We rent out reception robots to hotels, museums and trade fairs, and I want us to build our own: a humanoid on a wheeled base that greets people, talks, shakes hands, bows and points the way. We'd make 40 a year. It should stand between 1.5 and 1.85 m and weigh under 75 kg, so two people can load it. It has to pass a 700 mm doorway, turn on the spot in a 0.8 m circle, do 0.7 m/s, and cope with 1:12 ramps and 5 mm door strips, all indoors. Power is a 24 V battery: 5 hours at 150 W average.

The bow should reach 20 degrees and look like a person's, legs included, not a box on a hinge. Each hand should hold 0.5 kg, say a folder or a small bottle. Guests type on a touch screen with its middle 1.0 to 1.4 m up. Children will be all over it, so no moving joint between covers may let in a small finger; our safety adviser says 4.7 mm. If somebody leans on a shoulder with 60 N it shouldn't tip, whatever pose it's in. There must be a stop button that kills the drives but leaves it talking, and it mustn't fold up or drop an arm on anyone when that happens.

Parts and labour should stay under €25,000 each. We're a small machine and electronics shop with two fitters. We have no moulding presses and no money for hard tooling, and the fitters must be able to swap a wheel drive or a fuse at a customer's site.

# The design

**1. What the brief loads**

- The worst column joint is the ankle. In a deep bow, with the ankle at 15° and the torso at 30°, an estimated 18 kg above the hip sits 0.28 m ahead of it: 18 × 9.81 × 0.28 = 49 N m. The legs add about 4. A 60 N lean at the shoulder, 0.87 m up, adds 52. Total: about 105 N m.
- The worst arm joint is the shoulder with the arm level. An estimated 3.2 kg at 0.26 m gives 8.2 N m, and 0.5 kg at 0.516 m gives 2.5. Total: about 11 N m.
- Energy: 150 W × 5 h = 750 Wh.

**2. Staying on the floor at a ramp's foot**

Two driven wheels in the middle of the base turn it on the spot with two motors. Omnidirectional wheels would need at least three drives and gain nothing the brief asks for.

The wheels need castors ahead and behind, and a rigid chassis then fails. With the ramp starting under the drive wheels, the front castors, 220 mm ahead, rise 18.3 mm. The chassis line to the rear castors, 195 mm behind, lifts the drive wheels by 18.3 × 195/415 = 8.6 mm. Springs would cure that, but the body would sway with every gesture.

So each side gets a steel rocker with a drive wheel at its front and a castor at its rear, pivoted 70 mm behind the axle. The front castors are fast to the chassis. The worst ramp angle comes with the front castors swivelled forward: 256/12 = 21.3 mm over 326 mm, or 3.75°. The rocker has 4° each way, between rubber buffers.

**3. Weight low, strength high**

The chassis is a 10 mm steel plate, 58 mm above the floor, where its weight helps stability. The battery lies on it. Above the base the frame is mostly aluminium, to keep the total at about 63 kg.

**4. A bow with legs in it**

A fixed mast with one hip hinge would be cheaper, but it is the box on a hinge that the brief rejects. The column therefore has an ankle, a knee and a hip, at 355, 540 and 815 mm.

All three use one joint of our own build, 90 mm across: a frameless motor, a 160:1 strain wave reducer and a spring-applied brake. The motor gives 0.9 N m × 160 × 0.7 = 100 N m rated and 160 N m peak. The 105 N m case is brief, so it may use the peak. The brake holds 1.3 × 160 = 208 N m.

A worm gear could hold without a brake, but 0.2° of play at the ankle would move the crown, 1.3 m above, by 4.5 mm.

Each joint sits in a 20 mm link between two 10 mm fork plates. The reducer carries one side and a ball bearing the other. Fork spacers double as hard stops, 1° beyond the working range.

**5. Arms that fit a doorway**

The arms hang on axes 245 mm from the middle. With elbow balls of 53 mm radius the robot is 596 mm wide.

- Shoulder pitch and roll use a smaller version of our joint, 62 mm across, rated at 16 N m against the 11 needed.
- Arm twist, elbow and wrist are bought 6 N m actuators. If half the arm's mass sat 0.2 m beyond the elbow, it would need 3.1 + 1.6 = 4.7 N m.
- The same unit turns and tilts the neck. It also turns the waist through 52:24 gears: 6 × 52/24 = 13 N m before losses, rated at 12.

Nine identical bought units cost less design and fitting time than more sizes of our own.

The shoulder gives way at 37 N m, which is 37/0.516 = 72 N at the palm. In the 4 mm forearm bracket that makes 72 × 295 = 21,200 N mm at two M3 holes, where 24 mm of width remains: 21,200/64 = 332 MPa. Structural steel S355 would be almost at yield, so the bracket is tempered 42CrMo4.

**6. A hand that yields**

Each digit has one small linear servo with a back-drivable screw. At 50 N on a 6 mm lever it gives at least 0.3 N m. A steel link curls the outer finger segment, so no second motor is needed. A hard squeeze pushes the servo back.

**7. Covers without moulds**

There are more than thirty cover shapes. Even at €5,000 a mould, thirty would cost €150,000, or €3,750 a robot over the first year. Instead:

- Most covers are printed in tough resin, 2.5 mm thick, with screw posts and ribs printed in.
- The large dome halves, chest and back are vacuum-formed in 3 mm ABS on simple tools. Each dome half is drafted to leave its tool.
- The smoked visor is vacuum-formed polycarbonate.

At ankle and hip, one cover turns inside another as a barrel, with a 3 mm gap. A shutter follows the forearm behind the elbow's slot. Ending flush with the forearm's bracket, it would leave 4.7 mm open straight in and 5.7 mm on the slant. So it has a 0.5 mm lip, and a rib runs inside the ball along the slot's edge: 4.2 mm stay open.

With the arm twisted, the covers in the crook of the elbow would meet at 94°. The hard stop therefore stands at 67°. There the upper cover's edge, 44 mm ahead of the elbow's axis and 35 mm above it, keeps 35 × sin 78.5° − 44 × cos 78.5° = 25.5 mm off the forearm's cover, which is room for a finger. That costs the gestures with a tightly folded arm.

**8. Power and stopping**

The 25.2 V, 40 Ah battery holds 1,008 Wh. The stop button opens two relays in series on the drive supply. The computer hangs on a separate branch and keeps talking. Wheel and column brakes then close. The arms have no brakes; their motors work into a 2.2 ohm resistor, so a raised arm sinks slowly.

**9. Cables**

The trunk cable climbs the column's left side and passes through the waist's 31 mm bore to a board in the chest. A second harness on the right feeds the column joints. From the chest, supply and data go from joint to joint, mostly through hollow shafts. Keyed plugs let the fitters change a drive or a sensor without soldering.

**Making**

- Laser-cut and drilled: rockers, and the chassis, which also has two milled recesses. Laser-cut and bent: brackets, battery strap, rear panel.
- Milled: column links, fork plates, bearing blocks, shoulder yokes.
- Turned: housings, shafts, axles, rims, spacers.
- Bought: motors, reducers, actuators, bearings, castors, tyres, battery, computer, sensors, displays.

**Assembly and service**

1. Build and wire the seven own joints on the bench.
2. Build the column and bolt it to the bare chassis, on dowels.
3. Fit wheel drives, castors, battery, rear panel and power board, and wire the base.
4. Add waist, spine, shoulders, computer and screen.
5. Build the arms outward, then the neck.
6. Wire the arms, chest and head, and close the arms' covers. Fit the front leg covers, which carry the speakers, then lay the column's two harnesses.
7. Close the other covers; the head comes last. Set the encoder zeros and test the stop button, which sits in the back cover.

On site, either dome half comes off alone and opens the power board's fuses; those for arms, neck and waist lie behind the back cover. A wheel drive slides out sideways on its rocker, its motor passing through an arch in the column's foot.

**Check against the brief**

The model doesn't yet have the changes called for below: it still has the front castors, the dome, the arm holes and the covers' edges at knee and waist as they were, and it lacks the guards at neck and rockers.

- Height: met, 1,655 mm in a range of 1,500 to 1,850. Mass: met, about 63 kg by estimate, under 75.
- Doorway: met, 596 of 700 mm with arms hanging. Turning circle: met, about 0.63 of 0.8 m before the front castors move out.
- Speed: met, 480°/s on a 100 mm radius is 0.84 m/s, for 0.7 asked.
- Ramp: met before the front castors move out, and to be worked out again for their new place. The rocker has 4° for 3.75°, and the climb needs 51 N of the wheels' 160.
- Door strips: to be tested. The front castors bear about 180 N and need 180 × 0.75 = 135 N, or 6.8 N m a wheel of the 8 rated.
- Running time: met, 1,008/150 = 6.7 h with a new battery, against 5 h.
- Bow: met by the joints, the hip alone gives 25° for the 20° needed. Until the front castors stand further out, the controller may refuse part of it.
- Pointing and shaking hands: met by the joints. The arm rises to 150° ahead and 90° sideways, and each finger has its own servo.
- Hand load: met at shoulder (11 of 16 N m) and elbow (4.7 of 6); grip to be tested. As the front castors stand, the controller refuses both laden arms held level ahead: even upright, a wheel would lift at about 70 − 2 × 10.7/1.3 = 54 N.
- Screen: met, middle at 1,200 mm, between 1,000 and 1,400.
- 60 N lean: missed in some poses. Upright, a wheel lifts at an estimated 70 N sideways or forward. From the front, about 41 N rocks it back onto its buffers and 86 N tips it. In the deepest bow a wheel lifts at about 33 N, and with both arms out and laden at 16 N. The compact base is too small for this. The controller, which limits the lean and drives only when upright, refuses any pose that 60 N would tip, then or while the arms sink after a stop. So that this doesn't bar the 20° bow, the front castors must stand far enough out for it before release. They already stand as far out as the dome allows, so the dome must grow with them. The castors' place has to be worked out; it may cost turning circle and rocker travel.
- Finger gaps: missed. Ankle and hip keep 3 mm and the elbow's slot 4.2 mm, but the torso's arm holes open to an estimated 6.3 mm at worst. At the knee, the thigh covers' lower edge stands √(59.5² + 23²) − 56 = 7.8 mm off the barrel in front and behind. At the waist's sides, the torso's lower edge is about 8 mm off the ring. The opening under the head is over 20 mm wide behind the neck, and the wheel arches stand at least 12 mm off the tyres with the rockers level. The crook of the elbow keeps 25 mm open at any twist of the arm; for a hand caught there, the controller limits its force to about 37 N. Before release the arm holes and the covers' edges at knee and waist must close further, and guards that move with neck and rockers must close the rest, all to under 4.7 mm in every position. All these edges and the guards' shapes have to be worked out.
- Stop: the column holds by its brakes, 208 N m against about 105. The arms' sinking, estimated at 26°/s at most, is to be tested.
- Cost: not costed. Forty a year: not shown; the two fitters' hours for each robot have to be counted.
- Tooling: met, no hard tools. Site service: met by the layout.

**Next**

1. Push the first robot with 60 N from every side in every permitted pose, with laden hands and the castors swivelled the worst way, and probe its gaps with a 4.7 mm rod, before it meets guests.
2. Price the robot, the finger guards included.

design.py (build123d, millimetres) builds the pieces and their assembly, and ends with product, the parts list, where each made piece names the folder of its shop programs. Part 1 of 5:

FILE: design.py
"""Humanoid reception robot on a wheeled base. x is ahead, y to the robot's left, z up; covers are drawn at their height above the floor."""

import math
from collections import defaultdict, namedtuple
from contextlib import contextmanager
from functools import cache

from build123d import *


# ---------------------------------------------------------------- axes
WHEEL_R, WHEEL_Y = 100, 210
ANKLE_Z, KNEE_Z, HIP_Z, WAIST_Z = 355, 540, 815, 906
SHOULDER_Y, SHOULDER_Z = 183, 1301
ARM_Y, TWIST_Z, ELBOW_Z, WRIST_Z = 245, 1145, 1103, 975
PAN_Z, TILT_Z = 1383, 1492
HEAD_TURN, HEAD_NOD = 32, 10
FINGER_CURL, THUMB_OPEN = 8, 10
ANKLE_RANGE, KNEE_RANGE, HIP_RANGE, PITCH_RANGE = (-15, 15), (0, 30), (-5, 25), (-40, 150)
ROLL_RANGE, ELBOW_RANGE = 90, 66
CROOK = 111  # degrees at which the covers in the crook of the elbow would meet
WAIST_RANGE, PAN_RANGE, TILT_RANGE, TWIST_RANGE, WRIST_RANGE = 45, 60, 25, 80, 90  # each way
OVERTRAVEL = 1  # degrees from the end of a range to its hard stop

# ---------------------------------------------------------------- skin
WALL = 2.5  # printed covers
FORMED_WALL = 3  # vacuum-formed covers
PAINT = 0.06  # film under what seats on a painted face
DRAFT = 3
SEAM = 0.4  # between two covers that meet
GROOVE = 0.7  # depth of a seam line in one cover
BALL_R = 53  # shoulder and elbow balls
KNEE_R, KNEE_GAP = 56, 2.5
GUARD_GAP = 3  # where a cover turns in another, over the whole range: too little for a child's finger of 4.7
ANKLE_BARREL = [(61, 0), (58, 55), (49, 72), (23, 88)]  # radius, y

# Faceted bodies. Rows: z, half width, side crease (x, y), front crease (x, y), front x, depth of the back as a share of the front's
SHIN = [(315, 80, 21, 75, 38, 55, 43, 1), (326, 87, 31, 79, 47, 55, 52, 1), (348, 93, 38, 83, 55, 54, 60, 1), (400, 102, 39, 90, 60, 58, 67, 1.1),
        (455, 107, 32, 98, 58, 76, 66, 1.15), (490, 104, 16, 101, 48, 82, 59, 1.1), (514, 92, 10, 91, 38, 74, 47, 1)]
THIGH = [(563, 105, 37, 93, 56, 68, 62, 1), (595, 116, 46, 98, 68, 70, 75, 0.93), (650, 136, 56, 116, 82, 92, 91, 0.85), (720, 147, 56, 133, 87, 117, 97, 0.88),
         (795, 149, 38, 144, 80, 122, 95, 0.98), (835, 144, 14, 143, 60, 122, 88, 1), (865, 131, 8, 130, 38, 116, 72, 1), (883, 112, 5, 111, 20, 104, 54, 1)]
TORSO = [(900, 85, 42, 72, 61, 55, 77, 1), (950, 112, 58, 95, 74, 76, 85, 0.95), (1020, 125, 66, 108, 82, 88, 90, 0.95), (1090, 133, 67, 116, 86, 93, 94, 0.95),
         (1150, 146, 62, 131, 86, 104, 95, 0.95), (1220, 150, 60, 136, 86, 112, 96, 0.95), (1290, 143, 58, 127, 84, 99, 93, 0.98), (1335, 130, 50, 113, 74, 76, 83, 1),
         (1365, 103, 38, 89, 56, 58, 66, 1), (1381, 72, 29, 61, 43, 39, 53, 1), (1388, 48, 23, 41, 36, 27, 44, 1), (1400, 28, 14, 24, 22, 16, 28, 1)]
TORSO_FOOT = 912
BACK_X = -83  # flat of the back

# Rounded bodies. Rows: z, x from, x to, y from, y to, fullness (2 is an ellipse); arm rows are about the right arm's own axis, +y toward the body
HIP_BARREL = (HIP_Z, -86, 86, -111, 111, 2.8)  # where the thighs' edge passes over it, the pelvis is this oval turned about the hip
PELVIS = [(757, -64, 64, -95, 95, 2.5), (772, -75, 75, -104, 104, 2.6), (792, -83, 83, -110, 110, 2.7), HIP_BARREL, (838, -83, 83, -110, 110, 2.7), (855, -83, 83, -106, 106, 2.3),
          (870, -85, 85, -99, 99, 2), (886, -88, 88, -88, 88, 2)]
UPPER_ARM = [(1138, -44, 44, -44, 44, 2), (1160, -47, 47, -46, 47, 2.1), (1190, -49, 49, -41, 56, 2.2), (1225, -49, 49, -31, 67, 2.3), (1262, -46, 46, -14, 78, 2.4),
             (1291, -38, 38, 6, 84, 2.4)]
HAND = [(775, -41, 49, -31, 8, 5), (792, -42, 50, -32, 18, 4.5), (815, -42, 49, -32, 22, 4), (850, -41, 46, -31, 22, 3.5), (875, -37, 39, -30, 23, 2.8), (890, -31, 31, -29, 28, 2.2)]
FOREARM = [(46.5, 1071), (50, 1048), (51.5, 1020), (49.5, 985), (42, 945), (33, 910)]  # radius, z
FOREARM_SEAM = 1023

# Base. Rows: x from, x to, half width, fullness, and z at the rear, the middle and the front
RIM = (-212, 258, 166, 2.35, 246, 292, 198)  # where dome and deck meet
DOME = [(-224, 257, 207, 2.07, 38, 38, 38), (-238, 276, 212, 2.1, 56, 56, 56), (-258, 303, 219, 2.15, 88, 94, 84), (-266, 314, 221, 2.2, 132, 148, 120), (-259, 304, 216, 2.25, 180, 212, 153),
        (-241, 285, 199, 2.3, 220, 266, 179), RIM, (-150, 185, 100, 2.3, 288, 315, 257), (-60, 64, 30, 2, 322, 322, 322)]
DOME_FOOT = 56
TAIL_SWEEP = (-116, -140, 62)  # from x to x the foot rises to z, over the rear castors
DOME_DRAFT = 14  # each half's oval has its middle so far beyond the seam, so that it leaves its tool
DECK = [(-262, 306, 215, 2.3, 150, 150, 150), (-241, 285, 199, 2.3, 219, 264, 180), RIM, (-200, 232, 138, 2.4, 252, 294, 203), (-193, 205, 116, 2.2, 262, 292, 220),
        (-186, 186, 102, 2.1, 276, 299, 256), (-176, 170, 90, 2, 281, 303, 270), (-120, 110, 68, 2, 286, 301, 280), (-40, 40, 30, 2, 297, 297, 297)]

# Head: its side outline and the ear's, point for point (x, z)
HEAD = [(3, 1655), (-47, 1640), (-81, 1601), (-95, 1551), (-87, 1506), (-58, 1467), (-17, 1436), (30, 1414), (70, 1409), (97, 1433), (115, 1480), (122, 1530), (114, 1576), (92, 1614), (54, 1643)]
EAR = [(2, 1599), (-17, 1594), (-31, 1578), (-39, 1555), (-38, 1533), (-26, 1516), (-8, 1503), (13, 1496), (33, 1496), (44, 1505), (48, 1523), (49, 1545), (48, 1568), (42, 1587), (24, 1596)]
HEAD_Y, VISOR_X = 86, 83


# ---------------------------------------------------------------- frame
CHASSIS_Z, CHASSIS_T = 58, 10
FLOOR = CHASSIS_Z + CHASSIS_T
FRONT_CASTOR, REAR_CASTOR = (238, 73), (-177, 104)  # as far out as the dome lets them stand
CASTOR_R, CASTOR_TRAIL, CASTOR_STEM = 25, 18, 10
CASTOR_RELIEF_D, CASTOR_RELIEF = 72, 3  # in the chassis' underside, where a rear castor swivels with its rocker on the buffer
PIVOT_X, PIVOT_Z, ROCK = -70, 32, 4  # each side's rocker, and its degrees each way; the foot or crest of a 1:12 ramp takes 3.8
BLOCK_IN, BLOCK_OUT, HUB_IN, HUB_OUT = 134, 180, 187, 222  # along the wheel's axle, from the middle
AXLE_PIN_Z, KEY_Z, KEY_L, KEY_W, KEY_FLOOR = 155, 204, 22, 5, 5
KEY_SEAT_W = KEY_W - 0.02  # P9
BATTERY_X, BATTERY = 155, (120, 250, 105)
STRAP_W, STRAP_T, STRAP_R, STRAP_FOOT = 40, 2, 2, 22
POWER_X, PANEL_X, PANEL_Y, PANEL_Z, PANEL_DEPTH = -138, -240, 22, 112, 22
ARCH_R, ARCH_Z = 112, 112
SCANNER_X, SHELF_Z, SCANNER_Z = 132, 265, 269
FORK_Y, FORK_T, LINK_T, LINK_R = 44, 10, 20, 47
FORK_OUT = FORK_Y + FORK_T
PEDESTAL_X = 70
STOP_R = 62  # from knee and hip to the thigh's spacers, which are their hard stops
PEDESTAL_SPACERS, THIGH_SPACERS = [(-46, 272), (46, 272), (0, 200)], [(0, KNEE_Z + STOP_R), (0, HIP_Z - STOP_R)]
SHIN_TABS, THIGH_TABS, PELVIS_TABS = [(-12, 428), (-12, 466)], [(-12, 640), (-12, 716)], [(-12, 869), (-27, 869)]  # x, z of the screws that hold the front covers
SHIN_POST_X, SHIN_CLIP_Z = -25, 447  # the holds of the cables between ankle and knee
PELVIS_TOP, RING_H = 880, 15
MODULE, GEAR_TEETH, PINION_TEETH, GEAR_FACE, GEAR_HUB, BACKLASH = 1.5, 52, 24, 10, 13, 0.14
PINION_Y = MODULE * (GEAR_TEETH + PINION_TEETH) / 2
PINION_Z = WAIST_Z + GEAR_HUB + GEAR_FACE + 1
SPINE_Y, SPINE_T, SPINE_BACK, SPINE_FRONT = 25, 10, -22, 59
TURNTABLE_T, BEAM_Z, BEAM_T, NECK_PLATE_T = 8, 1250, 8, 5
YOKE_L, ROLL_X, MOUNT_T = 62, 32, 10
UNIT_D, UNIT_L, UNIT_FRONT, UNIT_REAR, UNIT_SOCKET, UNIT_STEP = 50, 40, 25, 42, 11, 3  # bought joint unit: size, bolt circles, sockets off its axis, output proud of its case
ARM_LINK_X, ARM_LINK_T, TWIST_PLATE_T = 26, 12, 6
SCREEN_X, SCREEN_Z, POD_Z, STOP_Z = 62, 1200, 957, 1285
COMPUTER_Z, CHEST_BOARD_Z, HAND_BOARD_Z = 1180, 1083, 936
KNUCKLE_Y, KNUCKLE_Z, FINGER_PITCH, HAND_X = -17, 785, 21, 4
PHALANX, LEVER, CRANK, FINGER_RANGE = 38, 6, 5, 80
THUMB = (28, 12, 858)
PALM_Y = -3  # seam between the back of the hand and the palm
SERVO_L, SERVO_GAP, SERVO_STROKE = 38, 13, 12
BOARD_T = 1.6

# The two sizes of the maker's own joint, along its axis from the output face back
Joint = namedtuple("Joint", "name ratio d body stator gap output pilot bolts bolt_circle bolt face_bolts face_circle face_bolt step reducer flange stack wall rear")
LARGE = Joint("Column", 160, 90, 72, 66, 36, 64, 30, 8, 81, 4, 8, 48, 5, 5, 38, 5, 20, 83, 95)
SMALL = Joint("Shoulder", 100, 62, 50, 44, 28, 44, 16, 6, 56, 3, 4, 36, 4, 4, 24, 4, 11, 46, 52)
DRIVER_D, DRIVER_BORE, DRIVER_GAP, DRIVER_SOCKET = 48, 10, 7, 14
DRIVER_SCREWS = [(20.5 * math.cos(math.radians(a)), 20.5 * math.sin(math.radians(a))) for a in (35, 145, 270)]  # on the board
Lead = namedtuple("Lead", "exit socket notch width")  # where it leaves motor or brake, its socket on the driver, and the direction and width of its notch in the driver's edge
PHASE_LEAD, BRAKE_LEAD, HALL_LEAD = Lead((19, -5.5), (13, -12.4), -20, 5.4), Lead((-17, -8.6), (-13.6, -12.4), 207, 3), Lead((19, 3.5), (20.2, 0), 17, 3.2)
LINK_Y = FORK_Y - LARGE.reducer - LARGE.flange  # face of the shin and pelvis links
PITCH_Y = SHOULDER_Y - YOKE_L
MOUNT_Y = PITCH_Y - SMALL.reducer - SMALL.flange - MOUNT_T / 2
NECK_PLATE_Z = PAN_Z - UNIT_L - NECK_PLATE_T
FINGERS = {name: HAND_X + FINGER_PITCH * (1.5 - k) for k, name in enumerate(("index", "middle", "ring", "little"))}

X, Y, Z = Vector(1, 0, 0), Vector(0, 1, 0), Vector(0, 0, 1)


# ================================================================ lofting
def even(rows, count=18):
    """Rows at even steps, on curves that pass through the given ones and never overshoot them."""
    steps = [math.dist(a, b) for a, b in zip(rows, rows[1:])]
    rates = [[(v - u) / h for u, v in zip(a, b)] for a, b, h in zip(rows, rows[1:], steps)]
    slopes = [rates[0], *([2 * p * q / (p + q) if p * q > 0 else 0 for p, q in zip(a, b)] for a, b in zip(rates, rates[1:])), rates[-1]]
    out = []
    for i in range(count):
        s, k = i * sum(steps) / (count - 1), 0
        while k < len(steps) - 1 and s > steps[k]:
            s, k = s - steps[k], k + 1
        t, h = s / steps[k], steps[k]
        out.append([(1 + 2 * t) * (1 - t) ** 2 * a + t * (1 - t) ** 2 * h * p + t * t * (3 - 2 * t) * b + t * t * (t - 1) * h * q
                    for a, b, p, q in zip(rows[k], rows[k + 1], slopes[k], slopes[k + 1])])
    return out


def tangent(line, k):
    """The direction of a line of points at its k-th."""
    if k == 0:
        return (line[1] * 4 - line[0] * 3 - line[2]).normalized()
    if k == len(line) - 1:
        return (line[-1] * 3 - line[-2] * 4 + line[-3]).normalized()
    return ((line[k + 1] - line[k]).normalized() + (line[k] - line[k - 1]).normalized()).normalized()


def levelled(inner, outer):
    """The inner grid with its end rows run on to planes just past the outer grid's."""
    for end, near, way in ((0, 1, -1), (-1, -2, 1)):
        z = outer[end][0].Z + way
        inner[end] = [p + (p - q) * ((z - p.Z) / (p.Z - q.Z)) for p, q in zip(inner[end], inner[near])]
    return inner


def sunk(grid, wall):
    """A grid of closed rings, moved in by a wall along its normals."""
    count = len(grid[0])
    return [[p - tangent([ring[j - 1], p, ring[(j + 1) % count]], 1).cross(tangent([r[j] for r in grid], i)).normalized() * wall for j, p in enumerate(ring)]
            for i, ring in enumerate(grid)]


def hoop(points):
    return Wire([Edge.make_spline(points, periodic=True, parameters=list(range(len(points) + 1)))])


def oval(x0, x1, y0, y1, fullness, count=24, first=2.5):
    """Points (x, y) round a superellipse."""
    turns = [2 * math.pi * (k + first) / count for k in range(count)]
    reach = [(abs(math.cos(t)) ** fullness + abs(math.sin(t)) ** fullness) ** (-1 / fullness) for t in turns]
    return [((x0 + x1 - (x1 - x0) * r * math.cos(t)) / 2, (y0 + y1 - (y1 - y0) * r * math.sin(t)) / 2) for t, r in zip(turns, reach)]


def rounded_body(rows, wall=0.0):
    """A smooth body along z; with a wall, the room inside it, open at both ends."""
    grid = [[Vector(x, y, z) for x, y in oval(*plan)] for z, *plan in even(rows, 12)]
    return Solid.make_loft([hoop(ring) for ring in (levelled(sunk(grid, wall), grid) if wall else grid)])


def faceted_half(rows, side, wall=0.0):
    """The front (side 1) or back (-1) half of a faceted body; with a wall, the room inside it, open at the seam and both ends."""
    grid = []
    for z, width, ax, ay, bx, by, front, back in even(rows, 24):
        depth = 1 if side > 0 else back
        flank = (ax * 0.525, (3 * width + ay - 1.1 * ax * math.tan(math.radians(DRAFT))) / 4)
        bevel = ((ax + bx) / 2 + (ay - by) * 0.06, (ay + by) / 2 + (bx - ax) * 0.06)
        quarter = [(0, width), flank, (ax, ay), bevel, (bx, by)]
        grid.append([Vector(x * depth or SEAM / 2, y, z) for x, y in [*((x, -y) for x, y in quarter), (front, 0), *quarter[::-1]]])
    if wall:
        inner = []
        for i, row in enumerate(grid):
            moved = []
            for j, p in enumerate(row):
                up = tangent([r[j] for r in grid], i)
                normals = [tangent(row[k:k + 3], j - k).cross(up).normalized() for k in range(0, 10, 2) if k <= j <= k + 2]
                moved.append(p - (normals[0] + normals[-1]) * (wall / (1 + normals[0].dot(normals[-1]))))
            for j, way in ((0, tangent(moved[:3], 0)), (-1, tangent(moved[-3:], 2))):
                moved[j] -= way * ((moved[j].X + 1) / way.X)
            inner.append(moved)
        grid = levelled(inner, grid)
    wires = []
    for row in grid:
        row = [Vector(p.X * side, p.Y * side, p.Z) for p in row]
        facets = [Edge.make_bezier(a, m * 2 - (a + b) / 2, b) for a, m, b in (row[k:k + 3] for k in range(0, 10, 2))]
        wires.append(Wire([*facets, Edge.make_line(row[-1], row[0])]))
    return Solid.make_loft(wires)


def base_ring(x0, x1, width, fullness, rear, middle, front, beyond):
    """One ring of the base: an oval in plan, arched from the side."""
    ring = []
    for x, y in oval(x0, x1, -width, width + 2 * beyond, fullness):
        s = (2 * x - x0 - x1) / (x1 - x0)
        ring.append(Vector(x, y, middle + s * (front - rear) / 2 + s * s * ((front + rear) / 2 - middle)))
    return ring


@cache
def base_body(deck, wall=0.0):
    rows = DECK if deck else DOME
    grid = [base_ring(*row, 0 if deck else DOME_DRAFT) for row in even(rows, 30)]
    if wall:
        grid = sunk(grid, wall)
        grid[0] = [p + (p - q) * ((rows[0][-1] - 1 - p.Z) / (p.Z - q.Z)) for p, q in zip(grid[0], grid[1])]
        grid[-1] = [Vector(p.X, p.Y, rows[-1][-1] - wall) for p in grid[-1]]
    return Solid.make_loft([hoop(ring) for ring in grid])


@cache
def head_body(wall=0.0):
    """The head, lofted from ear to ear."""
    last, grid = math.radians(76), []
    for k in range(16):
        turn = last * (1 - k / 7.5)
        swell = (math.cos(turn) - math.cos(last)) / (1 - math.cos(last))
        grid.append([Vector(ex + (x - ex) * swell, HEAD_Y * math.sin(turn) / math.sin(last), ez + (z - ez) * swell) for (x, z), (ex, ez) in zip(HEAD, EAR)])
    if wall:
        grid = sunk(grid, wall)
        for end, way in ((0, 1), (-1, -1)):
            grid[end] = [Vector(p.X, way * (HEAD_Y - wall), p.Z) for p in grid[end]]
    return Solid.make_loft([hoop(ring[4:] + ring[:4]) for ring in grid])


def arcs(points):
    """A face bounded by arcs, each through three of the points."""
    ring = [*points, points[0]]
    return Face(Wire([Edge.make_three_point_arc(*ring[k:k + 3]) for k in range(0, len(points), 2)]))


def rim_plan(inset=0.0):
    """The line between dome and deck, seen from above."""
    x0, x1, width, fullness = RIM[:4]
    return arcs(oval(x0 + inset, x1 - inset, inset - width, width - inset, fullness, 32, 3))


# ================================================================ features
Drill = namedtuple("Drill", "at along d depth tap through sink ream", defaults=(False, True, 0, False))
Fold = namedtuple("Fold", "t radius at span base leg holes")  # an angle of sheet: the base lies on z = 0, the leg's outer face at x = at
Turned = namedtuple("Turned", "outside inside")
PITCH = {2: 0.4, 2.5: 0.45, 3: 0.5, 4: 0.7, 5: 0.8, 6: 1, 8: 1.25, 10: 1.5, 12: 1.75}
CLEAR = {2: 2.4, 2.5: 2.9, 3: 3.4, 4: 4.5, 5: 5.5, 6: 6.6, 8: 9}
DOWEL_FIT = 0.02  # a dowel's hole is reamed so much under size where it is pressed, and over where it slides


def frame(at, z=Z, x=None):
    return Location(Plane(Vector(at), x_dir=x, z_dir=z))


def peg(at, along, d, length):
    return Solid.make_cylinder(d / 2, length, Plane(Vector(at), z_dir=along))


def block(x0, x1, y0, y1, z0, z1):
    return Solid.make_box(abs(x1 - x0), abs(y1 - y0), abs(z1 - z0), Plane((min(x0, x1), min(y0, y1), min(z0, z1))))


def circle_of(d, count, start=0.0, centre=(0, 0)):
    turns = [math.radians(start + 360 * k / count) for k in range(count)]
    return [(centre[0] + d / 2 * math.cos(t), centre[1] + d / 2 * math.sin(t)) for t in turns]


def corners(width, height, centre=(0, 0)):
    return [(centre[0] + i * width / 2, centre[1] + j * height / 2) for i in (-1, 1) for j in (-1, 1)]


def outline(points, radius=0.0):
    """A polygon on XY with rounded corners."""
    if sum(a[0] * b[1] - a[1] * b[0] for a, b in zip(points, [*points[1:], points[0]])) < 0:
        points = points[::-1]
    face = Face(Wire.make_polygon(points))
    return face.fillet_2d(radius, face.vertices()) if radius else face


def both_sides(points):
    return [*points, *((-x, y) for x, y in points[::-1])]


def section(points):
    """A half section (radius, z) to revolve."""
    return Plane.XZ * outline(points)


def prism(plane, face, start, end):
    return Solid.extrude(plane.offset(start) * face, plane.z_dir * (end - start))


def clear(points, z, size, depth, sink=0):
    return [Drill(Vector(x, y, z), -Z, CLEAR[size], depth, sink=sink) for x, y in points]


def tapped(points, z, size, depth):
    return [Drill(Vector(x, y, z), -Z, size, depth, True) for x, y in points]


def blind(points, along, size, depth):
    return [Drill(Vector(p), along, size, depth, True, False) for p in points]


def reamed(points, along, size, depth, press=False, through=True):
    return [Drill(Vector(p), along, size + (-DOWEL_FIT if press else DOWEL_FIT), depth, through=through, ream=True) for p in points]


def bonded(points, along, size, depth):
    """Holes in a bought unit whose pins slide in with retaining compound."""
    return [Drill(Vector(p), along, size + BOND_GAP, depth, through=False, ream=True) for p in points]


def turned_by(points, angle, centre=(0, 0)):
    c, s = math.cos(math.radians(angle)), math.sin(math.radians(angle))
    return [(centre[0] + c * x - s * y, centre[1] + s * x + c * y) for x, y in points]


def drill(holes):
    """Cuts holes into the part being built. A blind thread is drilled three pitches deeper."""
    cuts = []
    for h in holes:
        r = h.d / 2
        mouth = [(0, -0.2), (h.sink / 2, -0.2), (h.sink / 2, 0), (r, h.sink / 2 - r)] if h.sink else [(0, -0.2), (r, -0.2)]
        end = [(r, h.depth + 0.2), (0, h.depth + 0.2)]
        if not (h.tap or h.through):
            end = [(r, h.depth), (0, h.depth + 0.6 * r)]
        elif not h.through:
            core, deep = r - PITCH[h.d] / 2, h.depth + 3 * PITCH[h.d]
            end = [(r, h.depth), (core, h.depth), (core, deep), (0, deep + 0.6 * core)]
        cuts.append(frame(h.at, h.along) * Solid.revolve(section(mouth + end), 360, Axis.Z))
    add(cuts, mode=Mode.SUBTRACT)


def threads(holes):
    return [{"male": False, "d": h.d, "pitch": PITCH[h.d], "from": list(h.at), "to": list(h.at + h.along * h.depth)} for h in holes if h.tap]


def steps(z, *runs, bore=False, edge=0.4):
    """(radius, z) along a stepped shaft or bore, from runs (diameter, end); each outside corner has its lead-in."""
    way, points = -1 if bore else 1, []
    for k, (d, end) in enumerate(runs):
        r = d / 2
        points += [(r - way * edge, z), (r, z + edge)] if k == 0 or way * (d - runs[k - 1][0]) > 2.5 * edge else [(r, z)]
        points += [(r, end - edge), (r - way * edge, end)] if k == len(runs) - 1 or way * (d - runs[k + 1][0]) > 2.5 * edge else [(r, end)]
        z = end
    return points


def spin(shape):
    """Revolves a turned section into the part being built."""
    inside = shape.inside or [(0, shape.outside[0][1]), (0, shape.outside[-1][1])]
    revolve(section(shape.outside + inside[::-1]), Axis.Z)


def ring(bore, d, z0, z1):
    with BuildPart() as part:
        with BuildSketch(Plane.XY.offset(z0)):
            Circle(d / 2)
            Circle(bore / 2, mode=Mode.SUBTRACT)
        extrude(amount=z1 - z0)
    return part.part


def folded(f):
    reach = f.t + f.radius
    with BuildPart() as part:
        extrude(f.base, f.t, dir=Z)
        with BuildSketch(Plane.XZ.offset(-f.span[1])):
            with Locations((f.at - reach, reach)):
                Circle(reach)
                Circle(f.radius, mode=Mode.SUBTRACT)
                Rectangle(reach, reach, align=(Align.MIN, Align.MAX), mode=Mode.INTERSECT)
        extrude(amount=f.span[1] - f.span[0])
        extrude(Plane.YZ.offset(f.at - f.t) * f.leg, f.t, dir=X)
        drill(f.holes)
    return part.part


def other_hand(shape):
    with BuildPart() as part:
        add(shape)
        mirror(about=Plane.XZ, mode=Mode.REPLACE)
    return part.part


# ================================================================ standard parts
CAP_HEADS = {2: (3.8, 1.5), 2.5: (4.5, 2), 3: (5.5, 2.5), 4: (7, 3), 5: (8.5, 4), 6: (10, 5), 8: (13, 6)}
BUTTON_HEADS = {3: (5.7, 2), 4: (7.6, 2.5), 5: (9.5, 3), 6: (10.5, 4), 8: (14, 5)}
BEARINGS = {"6801": (12, 14.9, 21, 5), "6004": (20, 27, 42, 12), "6810": (50, 55, 65, 7)}  # bore, inner ring, outside, width
SHAFT_FIT, SEAT_FIT, BOND_GAP = 0.01, 0.02, 0.03  # middles of k6 and N7; the gap for retaining compound


def make_screw(standard, d, length):
    r, tip = d / 2, min(0.12 * d, 0.6)
    shank = [(0, -length), (r - tip, -length), (r, tip - length)]
    if standard == "ISO4762":
        (head, key), high = CAP_HEADS[d], d
        top = [(r, 0), (head / 2, 0), (head / 2, 0.9 * d), (0.45 * head, d)]
    elif standard == "ISO7380":
        (head, key), high = BUTTON_HEADS[d], 0.55 * d
        top = [(r, 0), (head / 2, 0), (head / 2, 0.15 * high), (0.45 * head, 0.45 * high), (0.25 * head, high)]
    elif standard == "ISO10642":
        key, high = BUTTON_HEADS[d][1], 0
        top = [(r, -0.62 * d), (1.12 * d, 0)]
    else:
        key, high = 0, 0.83 * d
        shank = [(0, -length), (0.1 * d, -length), (r, 0.8 * d - length)]
        top = [(r, 0), (0.95 * d, 0), (0.95 * d, 0.48 * d), (0.62 * d, high)]
    with BuildPart() as part:
        revolve(section([*shank, *top, (0, high)]), Axis.Z)
        with BuildSketch(Plane.XY.offset(high)):
            if key:
                RegularPolygon(key / 2, 6, major_radius=False)
            else:
                Rectangle(d, 0.22 * d)
                Rectangle(0.22 * d, d)
        extrude(amount=-0.42 * d, mode=Mode.SUBTRACT)
    return part.part


def make_pin(d, length):
    with BuildPart() as part:
        spin(Turned(steps(0, (d, length), edge=d / 10), None))
    return part.part


def make_set_screw(d, length):
    with BuildPart() as part:
        spin(Turned(steps(-length, (d, 0), edge=0.12 * d), None))
        with BuildSketch():
            RegularPolygon(0.225 * d, 6, major_radius=False)
        extrude(amount=-0.4 * length, mode=Mode.SUBTRACT)
    return part.part


INSERTS = {3: (4, 6), 4: (5, 8)}  # knurled brass inserts, bonded: outside, length


def make_insert(size):
    return ring(size, INSERTS[size][0], -INSERTS[size][1], 0)


def insert_hole(at, along, size):
    d, length = INSERTS[size]
    return peg(Vector(at) - along, along, d + 0.1, length + 1.5)


def make_bearing_ring(number, outer):
    bore, middle, d, width = BEARINGS[number]
    with BuildPart() as part:
        spin(Turned(steps(0, (d if outer else middle, width), edge=0.3), steps(0, (middle + 0.1 if outer else bore, width), bore=True, edge=0.3)))
        if number == "6810":  # its inner ring floats, and only the row of balls holds it
            play = 0.05 * outer
            add(ring(middle - 1, middle + 4 + 2 * play, 2 - play, width - 2 + play), mode=Mode.SUBTRACT if outer else Mode.ADD)
    return part.part


CLIP_H = 10


def make_cable_clip(bore):
    """A self-adhesive nylon clip; the cable runs along x."""
    with BuildPart() as part:
        Box(14, 14, 1.5, align=(Align.CENTER, Align.CENTER, Align.MIN))
        with BuildSketch(Plane.YZ):
            Rectangle(3, CLIP_H, align=(Align.CENTER, Align.MIN))
            with Locations((0, CLIP_H)):
                Circle(bore / 2 + 1.2)
                Circle(bore / 2, mode=Mode.SUBTRACT)
        extrude(amount=3, both=True)
    return part.part


P_CLIP_R, P_CLIP_T, P_CLIP_REACH = 5.2, 1.2, 12


def make_p_clip():
    """The cable runs along x."""
    with BuildPart() as part:
        with BuildSketch(Plane.YZ):
            add(outline([(-5, 0), (P_CLIP_REACH, 0), (P_CLIP_REACH, 2 * P_CLIP_T), (-5, 2 * P_CLIP_T)]))
            with Locations((P_CLIP_REACH, P_CLIP_R)):
                Circle(P_CLIP_R)
                Circle(P_CLIP_R - P_CLIP_T, mode=Mode.SUBTRACT)
        extrude(amount=5, both=True)
        drill(clear([(0, 0)], 2 * P_CLIP_T, 4, 2 * P_CLIP_T))
    return part.part


POST_L = 55


def make_standoff(size, length):
    with BuildPart() as part:
        with BuildSketch():
            RegularPolygon(4, 6, major_radius=False)
        extrude(amount=length)
        Cylinder(size / 2, 1.5 * size, align=(Align.CENTER, Align.CENTER, Align.MAX))
        drill(blind([(0, 0, length)], -Z, size, 10))
    return part.part


def standoff_threads(size, length):
    return [{"male": True, "d": size, "pitch": PITCH[size], "from": [0, 0, 0], "to": [0, 0, -1.5 * size]}, *threads(blind([(0, 0, length)], -Z, size, 10))]


CLINCH_HOLE = 5.4


def make_clinch_nut():
    with BuildPart() as part:
        revolve(section([(2, -0.9), (CLINCH_HOLE / 2, -0.9), (CLINCH_HOLE / 2, 0), (3.95, 0), (3.95, 2), (2, 2)]), Axis.Z)
    return part.part


def make_bush(hole, flange, length):
    with BuildPart() as part:
        spin(Turned(steps(-length, (hole + 0.06, 0), (flange, 1), edge=0.2), steps(-length, (hole - 2, 1), bore=True, edge=0.5)))
    return part.part


# ================================================================ the maker's joint, in two sizes
SHAFT_D, SHAFT_BORE, ROTOR_SEAT, TUBE_D, FLAT = 12 + SHAFT_FIT, 9, 14, 8, 0.5
SHIELD_T, SPIGOT, ROTOR_COLLAR = 6, 2, 17
STOP_PIN, SPLINE_PIN_DEPTH = 4, 8
SPLINE_PINS = circle_of(SMALL.bolt_circle, 3, 30)  # dowel holes between the small reducer's bolts


def case_bolts(j, centre=(0, 0)):
    return circle_of(j.bolt_circle, j.bolts, 22.5 if j is LARGE else 0, centre)


def face_bolts(j, centre=(0, 0)):
    return circle_of(j.face_circle, j.face_bolts, 180 / j.face_bolts, centre)


def shield_z(j):
    return -j.reducer - SPIGOT - SHIELD_T


def output_holes(j):
    return blind([(x, y, 0) for x, y in face_bolts(j)], -Z, j.face_bolt, 2 * j.face_bolt + (2 if j is LARGE else 0))


def make_circular_spline(j):
    """The reducer's fixed part: circular spline and the outer race of the crossed roller bearing."""
    race, teeth, mid = j.output / 2 + 0.05, j.output / 2 - 0.9, -j.step - 4
    with BuildPart() as part:
        revolve(section([(race, -j.step), (j.d / 2, -j.step), (j.d / 2, -j.reducer), (j.stator / 2 + 0.98, -j.reducer), (j.stator / 2 + 0.98, -j.reducer - SPIGOT + 0.1),
                         (teeth, -j.reducer - SPIGOT + 0.1), (teeth, 8 - j.reducer), (race, 8 - j.reducer), (race, mid - 2.05), (race + 2.05, mid), (race, mid + 2.05)]), Axis.Z)
        drill(clear(case_bolts(j), -j.step, j.bolt, j.reducer - j.step))
        if j is SMALL:
            drill(bonded([(x, y, -j.step) for x, y in SPLINE_PINS], -Z, STOP_PIN, SPLINE_PIN_DEPTH))
    return part.part


def make_flexspline(j):
    """The reducer's output: flange, inner race and cup."""
    race, mid, back = j.output / 2, -j.step - 4, -j.reducer / 2 - 1
    with BuildPart() as part:
        revolve(section([(TUBE_D / 2 + 1, SPIGOT), (j.pilot / 2 - 0.5, SPIGOT), (j.pilot / 2 - 0.02, SPIGOT - 0.5), (j.pilot / 2 - 0.02, 0), (race, 0), (race, mid + 2), (race + 2, mid), (race, mid - 2),
                         (race, back), (race - 1, back), (race - 1, 1 - j.reducer), (race - 1.6, 1 - j.reducer), (race - 1.6, back), (TUBE_D / 2 + 0.03, back), (TUBE_D / 2 + 0.03, 1)]), Axis.Z)
        drill(output_holes(j))
    return part.part


def d_bore(d):
    """A bonded bore with one flat."""
    with BuildSketch() as sketch:
        Circle(d / 2 + 0.02)
        with Locations((d - FLAT + 0.03, 0)):
            Rectangle(d, d, mode=Mode.SUBTRACT)
    return sketch.sketch


def make_wave_generator(j):
    with BuildPart() as part:
        with BuildSketch(Plane.XY.offset(1 - j.reducer)):
            Circle(j.output / 2 - 1.7)
            add(d_bore(SHAFT_D), mode=Mode.SUBTRACT)
        extrude(amount=7)
    return part.part


CAP_PILOT, CAP_PILOT_L, CAP_FLANGE, CAP_SCREWS = 58, 1.5, 2.5, circle_of(64, 6)
CAP_Z = -LARGE.wall - CAP_PILOT_L  # where the column's housing ends
BRAKE_SCREWS, PULLER_HOLES = circle_of(42, 3, 70), circle_of(50, 2)
# The column's end cap carries the brake and the rear bearing. With the idler plate and the driver off, it is unscrewed and draws them off the shaft
END_CAP = Turned(steps(-LARGE.rear, (BEARINGS["6810"][0] - SEAT_FIT, 7 - LARGE.rear), (54, CAP_Z - CAP_FLANGE), (LARGE.body - 0.4, CAP_Z), (CAP_PILOT - SEAT_FIT, -LARGE.wall), edge=0.3),
                 steps(-LARGE.rear, (18, -LARGE.wall - 5), (21 - SHAFT_FIT, -LARGE.wall), bore=True))


def housing_section(j):
    stator = (j.stator, shield_z(j)), (j.stator + 2, -j.reducer)
    foot = shield_z(j) - 1 - j.stack
    start, rear = (CAP_Z, [(CAP_PILOT, foot)]) if j is LARGE else (-j.rear, [(18, -j.wall - 5), (21 + BOND_GAP, -j.wall), (j.stator - 1, foot)])
    return Turned(steps(start, (j.body - 0.04, -j.reducer - j.flange), (j.d, -j.reducer)), steps(start, *rear, *stator, bore=True))


def lead_slot():
    """Passes the motor's two plugs through the rear wall."""
    return outline([(14.8, -7.5), (21.2, -7.5), (21.2, 11.5), (14.8, 11.5)], 2.8)


def driver_threads(j):
    return blind([(x, -y, -j.rear) for x, y in DRIVER_SCREWS], Z, 2, 4.1)


def housing_holes(j):
    return clear(case_bolts(j), -j.reducer, j.bolt, j.flange) + (blind([(x, y, CAP_Z) for x, y in CAP_SCREWS], Z, 3, 9) if j is LARGE else driver_threads(j))


def make_housing(j):
    with BuildPart() as part:
        spin(housing_section(j))
        if j is SMALL:
            add(prism(Plane.XY, lead_slot(), -j.rear, 0.2 - j.wall), mode=Mode.SUBTRACT)
        drill(housing_holes(j))
    return part.part


END_CAP_HOLES = (driver_threads(LARGE) + [Drill(Vector(BRAKE_LEAD.exit[0], -BRAKE_LEAD.exit[1], -LARGE.rear), Z, 5, LARGE.rear - LARGE.wall)]
                 + [Drill(Vector(x, y, -LARGE.rear), Z, 3, LARGE.rear - LARGE.wall, True) for x, y in BRAKE_SCREWS]
                 + [Drill(Vector(x, y, CAP_Z - CAP_FLANGE), Z, CLEAR[3], CAP_FLANGE, sink=6.8) for x, y in CAP_SCREWS])


def make_end_cap():
    with BuildPart() as part:
        spin(END_CAP)
        add(prism(Plane.XY, lead_slot(), -LARGE.rear, -LARGE.wall), mode=Mode.SUBTRACT)
        drill(END_CAP_HOLES)
    return part.part


def shield_section(j):
    """The column's shield is a light press fit, and comes out by its two threads with bearing and rotor; the shoulder's is bonded."""
    play = -SHAFT_FIT if j is LARGE else BOND_GAP
    return Turned(steps(0, (j.stator + 2 - play, SHIELD_T)), steps(0, (21 + play, 5), (18, SHIELD_T), bore=True, edge=0.3))


def shield_holes(j):
    return tapped(PULLER_HOLES, SHIELD_T, 4, SHIELD_T) * (j is LARGE)


def make_shield(j):
    with BuildPart() as part:
        spin(shield_section(j))
        if j is LARGE:
            drill(shield_holes(j))
    return part.part


def shaft_section(j):
    """The rotor is bonded against the collar. The column's rear bearing floats on its journal."""
    start, collar, end = -j.wall - 5, shield_z(j) - 1 - j.stack, 8 - j.reducer
    runs = (SHAFT_D - BOND_GAP * (j is LARGE), 0.2 - j.wall), (ROTOR_SEAT, collar - 1), (ROTOR_COLLAR, collar), (ROTOR_SEAT, shield_z(j)), (SHAFT_D, end)
    return Turned(steps(start, *runs, edge=0.3), [(SHAFT_BORE / 2, start), (SHAFT_BORE / 2, end)])


def shaft_flats(j):
    """(x, z from, z to) of the flats that drive the wave generator and the brake's hub."""
    flats = [(SHAFT_D / 2 - FLAT, 1 - j.reducer, 9 - j.reducer)]
    return flats + [(ROTOR_SEAT / 2 - FLAT, -j.wall - 1, 13 - j.wall)] * (j is LARGE)


def make_rotor_shaft(j):
    with BuildPart() as part:
        spin(shaft_section(j))
        add([block(x, x + 2, -7, 7, z0, z1) for x, z0, z1 in shaft_flats(j)], mode=Mode.SUBTRACT)
    return part.part


TUBE_WALL = 0.5


def tube_length(j):
    return j.rear + DRIVER_GAP + 3.5


def make_encoder_tube(j):
    """Carries the output's magnet back to the board, and keeps the wires off the rotor."""
    return ring(TUBE_D - 2 * TUBE_WALL, TUBE_D, -tube_length(j), 0)


# The joint's only encoder magnet lies under the board, 0.7 from the sensor, which sees 116 mT radially and 48 mT tangentially; Hall sensors in the stator commutate
MAGNET, MAGNET_HUB_GAP, MAGNET_COLLAR = (10, 22, 2), 0.4, 3
MAGNET_HUB = Turned(steps(0, (16, MAGNET_COLLAR), (MAGNET[0] - 0.06, MAGNET_COLLAR + MAGNET[2]), edge=0.2), steps(0, (TUBE_D + 0.04, MAGNET_COLLAR + MAGNET[2]), bore=True, edge=0.3))
MAGNET_HUB_HOLES = [Drill(Vector(-8, 0, MAGNET_COLLAR / 2), X, 2, 4.2, True)]


def make_magnet_hub():
    with BuildPart() as part:
        spin(MAGNET_HUB)
        drill(MAGNET_HUB_HOLES)
    return part.part


def make_stator(j):
    with BuildPart() as part:
        with BuildSketch():
            Circle(j.stator / 2 - 0.03)
            Circle(j.gap / 2, mode=Mode.SUBTRACT)
            with PolarLocations(j.gap / 2, 12):
                Rectangle((j.stator - j.gap) * 0.7, 1.2, mode=Mode.SUBTRACT)
        extrude(amount=-j.stack)
    return part.part


def make_rotor(j):
    return ring(ROTOR_SEAT + 0.05, j.gap - 1, -j.stack, 0)


BRAKE_D, BRAKE_L, BRAKE_WELL = 56, 14, 4


def make_brake():
    """Its screws' heads lie in wells, and the motor's leads in a notch."""
    with BuildPart() as part:
        revolve(section([(9, 0), (BRAKE_D / 2, 0), (BRAKE_D / 2, BRAKE_L), (9, BRAKE_L), (9, 12.2), (15.5, 12.2), (15.5, 8.8), (9, 8.8)]), Axis.Z)
        drill(clear(BRAKE_SCREWS, BRAKE_L, 3, BRAKE_L))
        add([peg((x, y, BRAKE_L), -Z, 6.2, BRAKE_WELL) for x, y in BRAKE_SCREWS], mode=Mode.SUBTRACT)
        extrude(outline([(16.4, -7.5), (32, -7.5), (32, 11.5), (16.4, 11.5)], 2), BRAKE_L, mode=Mode.SUBTRACT)
    return part.part


def make_brake_disc():
    with BuildPart() as part:
        revolve(section([(0, 5), (8.6, 5), (8.6, 9), (15, 9), (15, 12), (0, 12)]), Axis.Z)
        extrude(d_bore(ROTOR_SEAT), BRAKE_L, mode=Mode.SUBTRACT)
    return part.part


NOTCH_R = 20


def lead_notches():
    """The leads come up through these and are plugged from above."""
    return [outline(turned_by([(r, s * way.width / 2) for r, s in ((NOTCH_R, -1), (28, -1), (28, 1), (NOTCH_R, 1))], way.notch), 1.2) for way in (PHASE_LEAD, BRAKE_LEAD, HALL_LEAD)]


def make_driver_spacer():
    with BuildPart() as part:
        with BuildSketch():
            Circle(DRIVER_D / 2 + 0.4)
            Circle(DRIVER_D / 2 - 1, mode=Mode.SUBTRACT)
            with Locations(DRIVER_SCREWS):
                Circle(3)
                Circle(1.2, mode=Mode.SUBTRACT)
        extrude(amount=DRIVER_GAP)
        add([prism(Plane.XY, notch, 2.4, DRIVER_GAP) for notch in lead_notches()], mode=Mode.SUBTRACT)
    return part.part


def driver_outline():
    with BuildSketch() as sketch:
        Circle(DRIVER_D / 2)
        add(lead_notches(), mode=Mode.SUBTRACT)
    return sketch.face()


def make_driver_board():
    with BuildPart() as part:
        with BuildSketch():
            add(driver_outline())
            Circle(DRIVER_BORE / 2, mode=Mode.SUBTRACT)
            with Locations(DRIVER_SCREWS):
                Circle(1.1, mode=Mode.SUBTRACT)
        extrude(amount=BOARD_T)
    return part.part


# ================================================================ bought joint unit and boards
UNIT_FRONT_HOLES, UNIT_REAR_HOLES = circle_of(UNIT_FRONT, 4, 45), circle_of(UNIT_REAR, 4)
UNIT_SIDE_HOLES = [(24.4, y, -22) for y in (-5.5, 5.5)]
UNIT_CASE_THREADS = blind([(x, y, -UNIT_L) for x, y in UNIT_REAR_HOLES], Z, 3, 8) + blind(UNIT_SIDE_HOLES, -X, 3, 6)
UNIT_DOWEL, UNIT_DOWEL_DEPTH, UNIT_DOWELS = 3, 5, circle_of(UNIT_FRONT, 2)  # in the output
UNIT_PIN_DEPTH, UNIT_PINS = 10, circle_of(UNIT_REAR, 2, 90)  # dowel holes in the front of the case
UNIT_OUTPUT_THREADS = blind([(x, y, 0) for x, y in UNIT_FRONT_HOLES], -Z, 3, 8)


def make_unit_case():
    with BuildPart() as part:
        spin(Turned(steps(-UNIT_L, (UNIT_D, -UNIT_STEP), edge=1), [(6.1, -UNIT_L), (6.1, -12.05), (18.05, -12.05), (18.05, -6.95), (16.05, -6.95), (16.05, -UNIT_STEP)]))
        with BuildSketch(Plane.XY.offset(-UNIT_L)):  # two JST PHD sockets
            with Locations((UNIT_SOCKET, 0), (-UNIT_SOCKET, 0)):
                Rectangle(5.4, 10.2)
        extrude(amount=5, mode=Mode.SUBTRACT)
        add([peg(p, X, 3, 1) for p in UNIT_SIDE_HOLES], mode=Mode.SUBTRACT)
        drill(UNIT_CASE_THREADS + bonded([(x, y, -UNIT_STEP) for x, y in UNIT_PINS], -Z, STOP_PIN, UNIT_PIN_DEPTH))
    return part.part


def make_unit_output():
    with BuildPart() as part:
        spin(Turned(steps(-UNIT_L, (12, -12), (36, -7), (32, 0), edge=0.3), steps(-UNIT_L, (10, 0), bore=True, edge=0.3)))
        drill(UNIT_OUTPUT_THREADS + bonded([(x, y, 0) for x, y in UNIT_DOWELS], -Z, UNIT_DOWEL, UNIT_DOWEL_DEPTH))
    return part.part


def socket_window():
    """Clears the sockets and the bore on a joint unit's back."""
    return outline(both_sides([(16, -7.5), (16, 7.5)]), 2)


Board = namedtuple("Board", "width height holes hole pegs peg", defaults=((), 3))
LEAD_AT, LEAD_PITCH = (-35, -66), 10  # the battery's lead is soldered in
POWER_BOARD = Board(110, 160, corners(100, 150) + both_sides([(50, 0)]), 3.2, circle_of(LEAD_PITCH, 2, 0, LEAD_AT), 3.5)
CHEST_BOARD = Board(86, 66, corners(77, 57), 3.2, both_sides([(10.5, -26.4)]))
HAND_BOARD = Board(36, 54, [(0, 23), (0, -23)], 2.7)
# Their sockets, in the order of their numbers
POWER_SOCKETS = {"battery": LEAD_AT, "main switch": (-27, -16), "charging socket": (-45, 31), "right wheel": (44, -55), "left wheel": (44, 55), "column": (44, -19),
                 "front scanner": (-4, 72), "rear scanner": (-20, 72), "trunk": (44, 20), "nose sensors": (12, 72), "tail sensor": (-36, 72), "brake release": (-27, -4), "reset": (-27, 7),
                 "braking resistor": (14, -73)}
CHEST_SOCKETS = {"trunk": (0, -22.4), "right arm": (24.5, 24), "left arm": (-24.5, 24), "neck": (7, 24), "waist": (26, 6), "stop": (-7.5, 24), "power": (-28, 6), "serial": (-28, -14)}
HAND_BUS, SERVO_SOCKETS = (0, 13.5), [(12, -14), (12.5, -22), (4.2, -16), (-3.6, -16), (-10, -22)]


def bare_board(b):
    with BuildPart() as part:
        with BuildSketch():
            Rectangle(b.width, b.height)
            with Locations(b.holes):
                Circle(b.hole / 2, mode=Mode.SUBTRACT)
            for at in b.pegs:
                with Locations(at):
                    Circle(b.peg / 2, mode=Mode.SUBTRACT)
        extrude(amount=BOARD_T)
    return part.part


def make_power_board():
    return bare_board(POWER_BOARD)


def make_chest_board():
    return bare_board(CHEST_BOARD)


def make_hand_board():
    return bare_board(HAND_BOARD)


# ================================================================ base
# The chassis stands on the two front castors and on two rockers, each with a drive wheel at its front end and a castor at its rear; no spring lifts it.
# Upright, the drive wheels bear 310 N of the 613, the front castors 178 and the rear ones 126: 217 N of grip at 0.7, where a square edge of 6 mm takes 152 from rest.
# At the shoulder a wheel lifts under 70 N sideways or forward (33 in the deepest bow, 16 with both arms out and laden); 41 N backward rocks it onto the buffers, and 86 tips it
PIVOT_D, PIVOT_L, PIVOT_THREAD, PIVOT_THREAD_L = 16, 70, 12, 18  # ISO 7379 shoulder screw
PIVOT_BLOCK_L, THRUST_T, END_PLAY, ROCKER_IN, ROCKER_NOSE, ROCKER_GAP = 46, 1.5, 0.1, 124, 54, 4
PIVOT_DROP, HANGER_OUT = CHASSIS_Z - PIVOT_Z, ROCKER_IN - THRUST_T
PIVOT_SCREWS = corners(30, 24, (0, PIVOT_BLOCK_L / 2))
ROCKER_PIVOT_SCREWS, HANGER_SCREWS = [(PIVOT_X + x, ROCKER_IN + y) for x, y in PIVOT_SCREWS], [(PIVOT_X + x, HANGER_OUT - y) for x, y in PIVOT_SCREWS]
ROCKER_STOP_W, ROCKER_STOP_Y, ROCKER_STOP_SCREWS = 12, {1: 162, -1: 173}, (65, 79)  # above and below the chassis
RESISTOR, RESISTOR_X, RESISTOR_SCREWS, RESISTOR_EYE = (40, 110, 20), -122, [(0, 49), (0, -49)], (-122, -92)
PEDESTAL_FEET, PEDESTAL_DOWELS, FRAME_DOWEL, FRAME_DOWEL_L = [-61, -43, 43, 61], both_sides([(52, FORK_Y + FORK_T / 2)]), 5, 16
STRAP_SCREWS = [(BATTERY_X + x, y) for x, y in corners(20, BATTERY[1] + 30)]
LINER_FEET = [(104, 163), (106, 141), (-104, 110), (-104, 96)]
DECK_POSTS, DECK_POST_L = [(226, 0), (-70, -110), (-70, 110), (70, -135), (70, 135)], 120
PANEL_FEET, PANEL_SPACER = corners(12, 40, (-217, 0)), 10
NOSE_FEET, LUG_SCREWS = [(225, y) for y in (-70, -28, 28, 70)], {"nose": (254, 22), "tail": (-216, 46)}


def left_and_right(points):
    return [(x, s * y) for x, y in points for s in (1, -1)]


def under_pedestal(xs):
    return left_and_right([(x, FORK_Y + FORK_T / 2) for x in xs])


CHASSIS_HOLES = (clear(under_pedestal(PEDESTAL_FEET) + left_and_right(HANGER_SCREWS), CHASSIS_T, 6, CHASSIS_T) + clear(left_and_right(LUG_SCREWS.values()), CHASSIS_T, 4, CHASSIS_T)
                 + reamed([(x, y, CHASSIS_T) for x, y in PEDESTAL_DOWELS], -Z, FRAME_DOWEL, CHASSIS_T, True)
                 + tapped(left_and_right([FRONT_CASTOR]), CHASSIS_T, CASTOR_STEM, CHASSIS_T) + [Drill(Vector(*RESISTOR_EYE, CHASSIS_T), -Z, 11, CHASSIS_T)]
                 + tapped(STRAP_SCREWS + DECK_POSTS + left_and_right([(x, y) for x in ROCKER_STOP_SCREWS for y in ROCKER_STOP_Y.values()]), CHASSIS_T, 5, CHASSIS_T)
                 + tapped(left_and_right(LINER_FEET) + PANEL_FEET + NOSE_FEET + [(RESISTOR_X + x, y) for x, y in RESISTOR_SCREWS], CHASSIS_T, 4, CHASSIS_T)
                 + tapped([(POWER_X + x, y) for x, y in POWER_BOARD.holes], CHASSIS_T, 3, CHASSIS_T))

def make_chassis():
    """Its edge follows the foot of the dome, and backs it against knocks; the rockers lie in its two notches."""
    nose, side = ROCKER_NOSE + ROCKER_GAP, ROCKER_IN - ROCKER_GAP
    with BuildPart() as part:
        with BuildSketch() as sketch:
            with BuildLine():
                for s in (1, -1):
                    ThreePointArc((270, 0), (258, s * 60), (225, s * 120))
                    ThreePointArc((225, s * 120), (193, s * 150), (144, s * BLOCK_OUT))
                    Polyline((144, s * BLOCK_OUT), (nose, s * BLOCK_OUT), (nose, s * side), (-114, s * side), (-166, s * 79), (-212, s * 79))
                    ThreePointArc((-212, s * 79), (-226, s * 42), (-232, 0))
            make_face()
            fillet([v for v in sketch.vertices() if -200 < v.X < 100], 3)
        extrude(amount=CHASSIS_T)
        with BuildSketch():
            with Locations(left_and_right([REAR_CASTOR])):
                Circle(CASTOR_RELIEF_D / 2)
        extrude(amount=CASTOR_RELIEF, mode=Mode.SUBTRACT)
        drill(CHASSIS_HOLES)
    return part.part


BLOCK_FEET, BLOCK_DOWELS = both_sides([(28, 151), (28, 173)]), both_sides([(28, 162)])
ROCKER_HOLES = (clear(BLOCK_FEET + ROCKER_PIVOT_SCREWS, CHASSIS_T, 6, CHASSIS_T) + tapped([REAR_CASTOR], CHASSIS_T, CASTOR_STEM, CHASSIS_T)
                + reamed([(x, y, CHASSIS_T) for x, y in BLOCK_DOWELS], -Z, FRAME_DOWEL, CHASSIS_T, True))


def make_rocker():
    """The left one; turned over, it is the right one."""
    with BuildPart() as part:
        extrude(outline([(ROCKER_NOSE, ROCKER_IN), (ROCKER_NOSE, BLOCK_OUT), (-100, BLOCK_OUT), (-152, 148), (-192, 108), (-192, 88), (-171, 88), (-120, ROCKER_IN)], 4), CHASSIS_T)
        drill(ROCKER_HOLES)
    return part.part


PIVOT_BUSH_D, PIVOT_BUSH_L = 18, 15
HANGER_SEAT = PIVOT_L - PIVOT_BLOCK_L - 2 * THRUST_T - END_PLAY


def pivot_holes(hanger):
    bore = tapped([(0, 0)], PIVOT_BLOCK_L, PIVOT_THREAD, PIVOT_BLOCK_L - HANGER_SEAT) if hanger else []
    return bore + blind([(x, PIVOT_DROP, z) for x, z in PIVOT_SCREWS], -Y, 6, 12)


def make_pivot_block(hanger):
    """The hanger under the chassis holds the pivot screw; the block under the rocker turns on it in two bushes."""
    with BuildPart() as part:
        with BuildSketch() as sketch:
            add(outline(both_sides([(9, -13), (22, 2), (22, PIVOT_DROP)])))
            fillet(sketch.vertices().sort_by(Axis.Y)[:4], 8)
        extrude(amount=PIVOT_BLOCK_L)
        seat((0, 0, 0), Z, *((PIVOT_D, HANGER_SEAT) if hanger else (PIVOT_BUSH_D - SEAT_FIT, PIVOT_BLOCK_L)))
        drill(pivot_holes(hanger))
    return part.part


def make_pivot_screw():
    with BuildPart() as part:
        spin(Turned(steps(-PIVOT_THREAD_L, (PIVOT_THREAD, 0), (PIVOT_D - 0.04, PIVOT_L), (24, PIVOT_L + 11)), None))
        with BuildSketch(Plane.XY.offset(PIVOT_L + 11)):
            RegularPolygon(4, 6, major_radius=False)
        extrude(amount=-6, mode=Mode.SUBTRACT)
    return part.part


BUFFER_D, BUFFER_T, BUFFER_X, ROCKER_STOP_STEP, ROCKER_STOP_H = 10, 3, 47, 11.6, 21
ROCKER_STOP_HOLES = [Drill(Vector(x, ROCKER_STOP_H, ROCKER_STOP_W / 2), -Y, CLEAR[5], ROCKER_STOP_H) for x in ROCKER_STOP_SCREWS]


def make_rocker_stop():
    """Reaches over or under the rocker's nose, and carries a buffer."""
    heel, tip = ROCKER_NOSE + ROCKER_GAP, BUFFER_X - BUFFER_D / 2 - 0.5
    with BuildPart() as part:
        extrude(outline([(heel, 0), (86, 0), (86, ROCKER_STOP_H), (tip, ROCKER_STOP_H), (tip, ROCKER_STOP_STEP), (heel, ROCKER_STOP_STEP)], 1), ROCKER_STOP_W)
        drill(ROCKER_STOP_HOLES)
    return part.part


RESISTOR_FOOT, RESISTOR_BODY = 3, 86


def make_braking_resistor():
    with BuildPart() as part:
        Box(RESISTOR[0], RESISTOR[1], RESISTOR_FOOT, align=(Align.CENTER, Align.CENTER, Align.MIN))
        Box(RESISTOR[0], RESISTOR_BODY, RESISTOR[2], align=(Align.CENTER, Align.CENTER, Align.MIN))
        with BuildSketch(Plane.XY.offset(RESISTOR[2])):  # fins
            with GridLocations(6, 1, 6, 1):
                Rectangle(3, RESISTOR_BODY)
        extrude(amount=-2, mode=Mode.SUBTRACT)
        drill(clear(RESISTOR_SCREWS, RESISTOR_FOOT, 4, RESISTOR_FOOT))
    return part.part


CASTOR_HEAD, CASTOR_BLADE, CASTOR_TREAD = 6.5, 13, 14


def make_castor_plate():
    with BuildPart() as part:
        with BuildSketch(Plane.XY.offset(CHASSIS_Z)):
            RegularPolygon(13.5, 6, major_radius=False)
        extrude(amount=-CASTOR_HEAD)
        revolve(Pos(0, 0, CHASSIS_Z) * section([(0, -2), (11.05, -2), (11.05, -5), (8.05, -5), (8.05, -CASTOR_HEAD), (0, -CASTOR_HEAD)]), Axis.Z, mode=Mode.SUBTRACT)
        add(peg((0, 0, CHASSIS_Z), Z, CASTOR_STEM, CHASSIS_T - 0.5))
    return part.part


def make_castor_fork():
    top = CHASSIS_Z - CASTOR_HEAD - 0.5
    with BuildPart() as part:
        extrude(Plane.XZ * outline([(11, top), (-16, top), (-CASTOR_TRAIL - 10, CASTOR_R - 8), (-CASTOR_TRAIL + 8, CASTOR_R - 8), (11, top - 14)], 3), CASTOR_BLADE / 2, both=True)
        revolve(Pos(0, 0, CHASSIS_Z) * section([(0, -8), (8, -8), (8, -4.95), (11, -4.95), (11, -2.05), (0, -2.05)]), Axis.Z)
        for way in (Y, -Y):  # the axle and its riveted heads
            hub = Vector(-CASTOR_TRAIL, 0, CASTOR_R)
            add([peg(hub, way, 8, CASTOR_BLADE / 2 + CASTOR_TREAD), peg(hub + way * (CASTOR_BLADE / 2 + CASTOR_TREAD - 1.7), way, 11, 1.7)])
    return part.part


def make_castor_wheel():
    with BuildPart() as part:
        Cylinder(CASTOR_R, CASTOR_TREAD)
        fillet(part.edges().filter_by(GeomType.CIRCLE), 3)
        with Locations((0, 0, CASTOR_TREAD / 2)):
            CounterBoreHole(4.04, 6, 2)
    return part.part


MOTOR_SCREWS = corners(44, 44)
BLOCK_W, BLOCK_HALF = 70, WHEEL_R - FLOOR
BLOCK_FACE_HOLES = blind([(x, y, BLOCK_IN) for x, y in MOTOR_SCREWS], Z, 4, 8)
BLOCK_FOOT_HOLES = (blind([(x, -BLOCK_HALF, z) for x, z in BLOCK_FEET], Y, 6, 12)
                    + reamed([(x, -BLOCK_HALF, z) for x, z in BLOCK_DOWELS[:1]], Y, FRAME_DOWEL, 9, through=False)
                    + [Drill(Vector(x, -BLOCK_HALF, z), Y, FRAME_DOWEL + 0.3, 9, through=False) for x, z in BLOCK_DOWELS[1:]])
BLOCK_LIP, BLOCK_BORE, BLOCK_SEAT = 3, 36, BEARINGS["6004"][2] + SEAT_FIT  # G7: motor, axle and bearings slide in and out as one


def make_bearing_block():
    with BuildPart() as part:
        with BuildSketch(Plane.XY.offset(BLOCK_IN)):
            RectangleRounded(BLOCK_W, 2 * BLOCK_HALF, 2)
            Circle(BLOCK_BORE / 2, mode=Mode.SUBTRACT)
        extrude(amount=BLOCK_OUT - BLOCK_IN)
        seat((0, 0, BLOCK_IN), Z, BLOCK_SEAT, BLOCK_OUT - BLOCK_LIP - BLOCK_IN)  # two 6004 bearings
        drill(BLOCK_FACE_HOLES + BLOCK_FOOT_HOLES)
    return part.part


SEAT_EDGE = 0.5


def seat(at, along, d, depth):
    """Cuts a bored seat with its lead-in into the part being built."""
    r = d / 2
    add(frame(at, along) * Solid.revolve(section([(0, 0), (r + SEAT_EDGE, 0), (r, SEAT_EDGE), (r, depth), (0, depth)]), 360, Axis.Z), mode=Mode.SUBTRACT)


GEARMOTOR_SOCKET = (0, 34, 28)


def make_gearmotor():
    with BuildPart() as part:
        spin(Turned(steps(14, (52, 42), (49, 88), (52, BLOCK_IN), (41.93, BLOCK_IN + 2.8), edge=0.6), None))
        with BuildSketch(Plane.XY.offset(BLOCK_IN)):
            RectangleRounded(56, 56, 5)
        extrude(amount=-6)
        add(block(-14, 14, 20, 34, 20, 36))
        add([block(-12.1, 12.1, 26.5, 34, 23.5, 32.5), peg((0, 0, BLOCK_IN), Z, 35, 3), peg((0, 0, 112), Z, 12.1, 24), peg((0, 0, 111.9), Z, 24.1, 8.2)], mode=Mode.SUBTRACT)
        drill(clear(MOTOR_SCREWS, BLOCK_IN, 4, 6))
    return part.part


def make_gearmotor_shaft():
    with BuildPart() as part:
        spin(Turned(steps(112, (24, 120), (11.97, 161)), None))
        add(peg((-8, 0, AXLE_PIN_Z), X, 4, 16), mode=Mode.SUBTRACT)
    return part.part
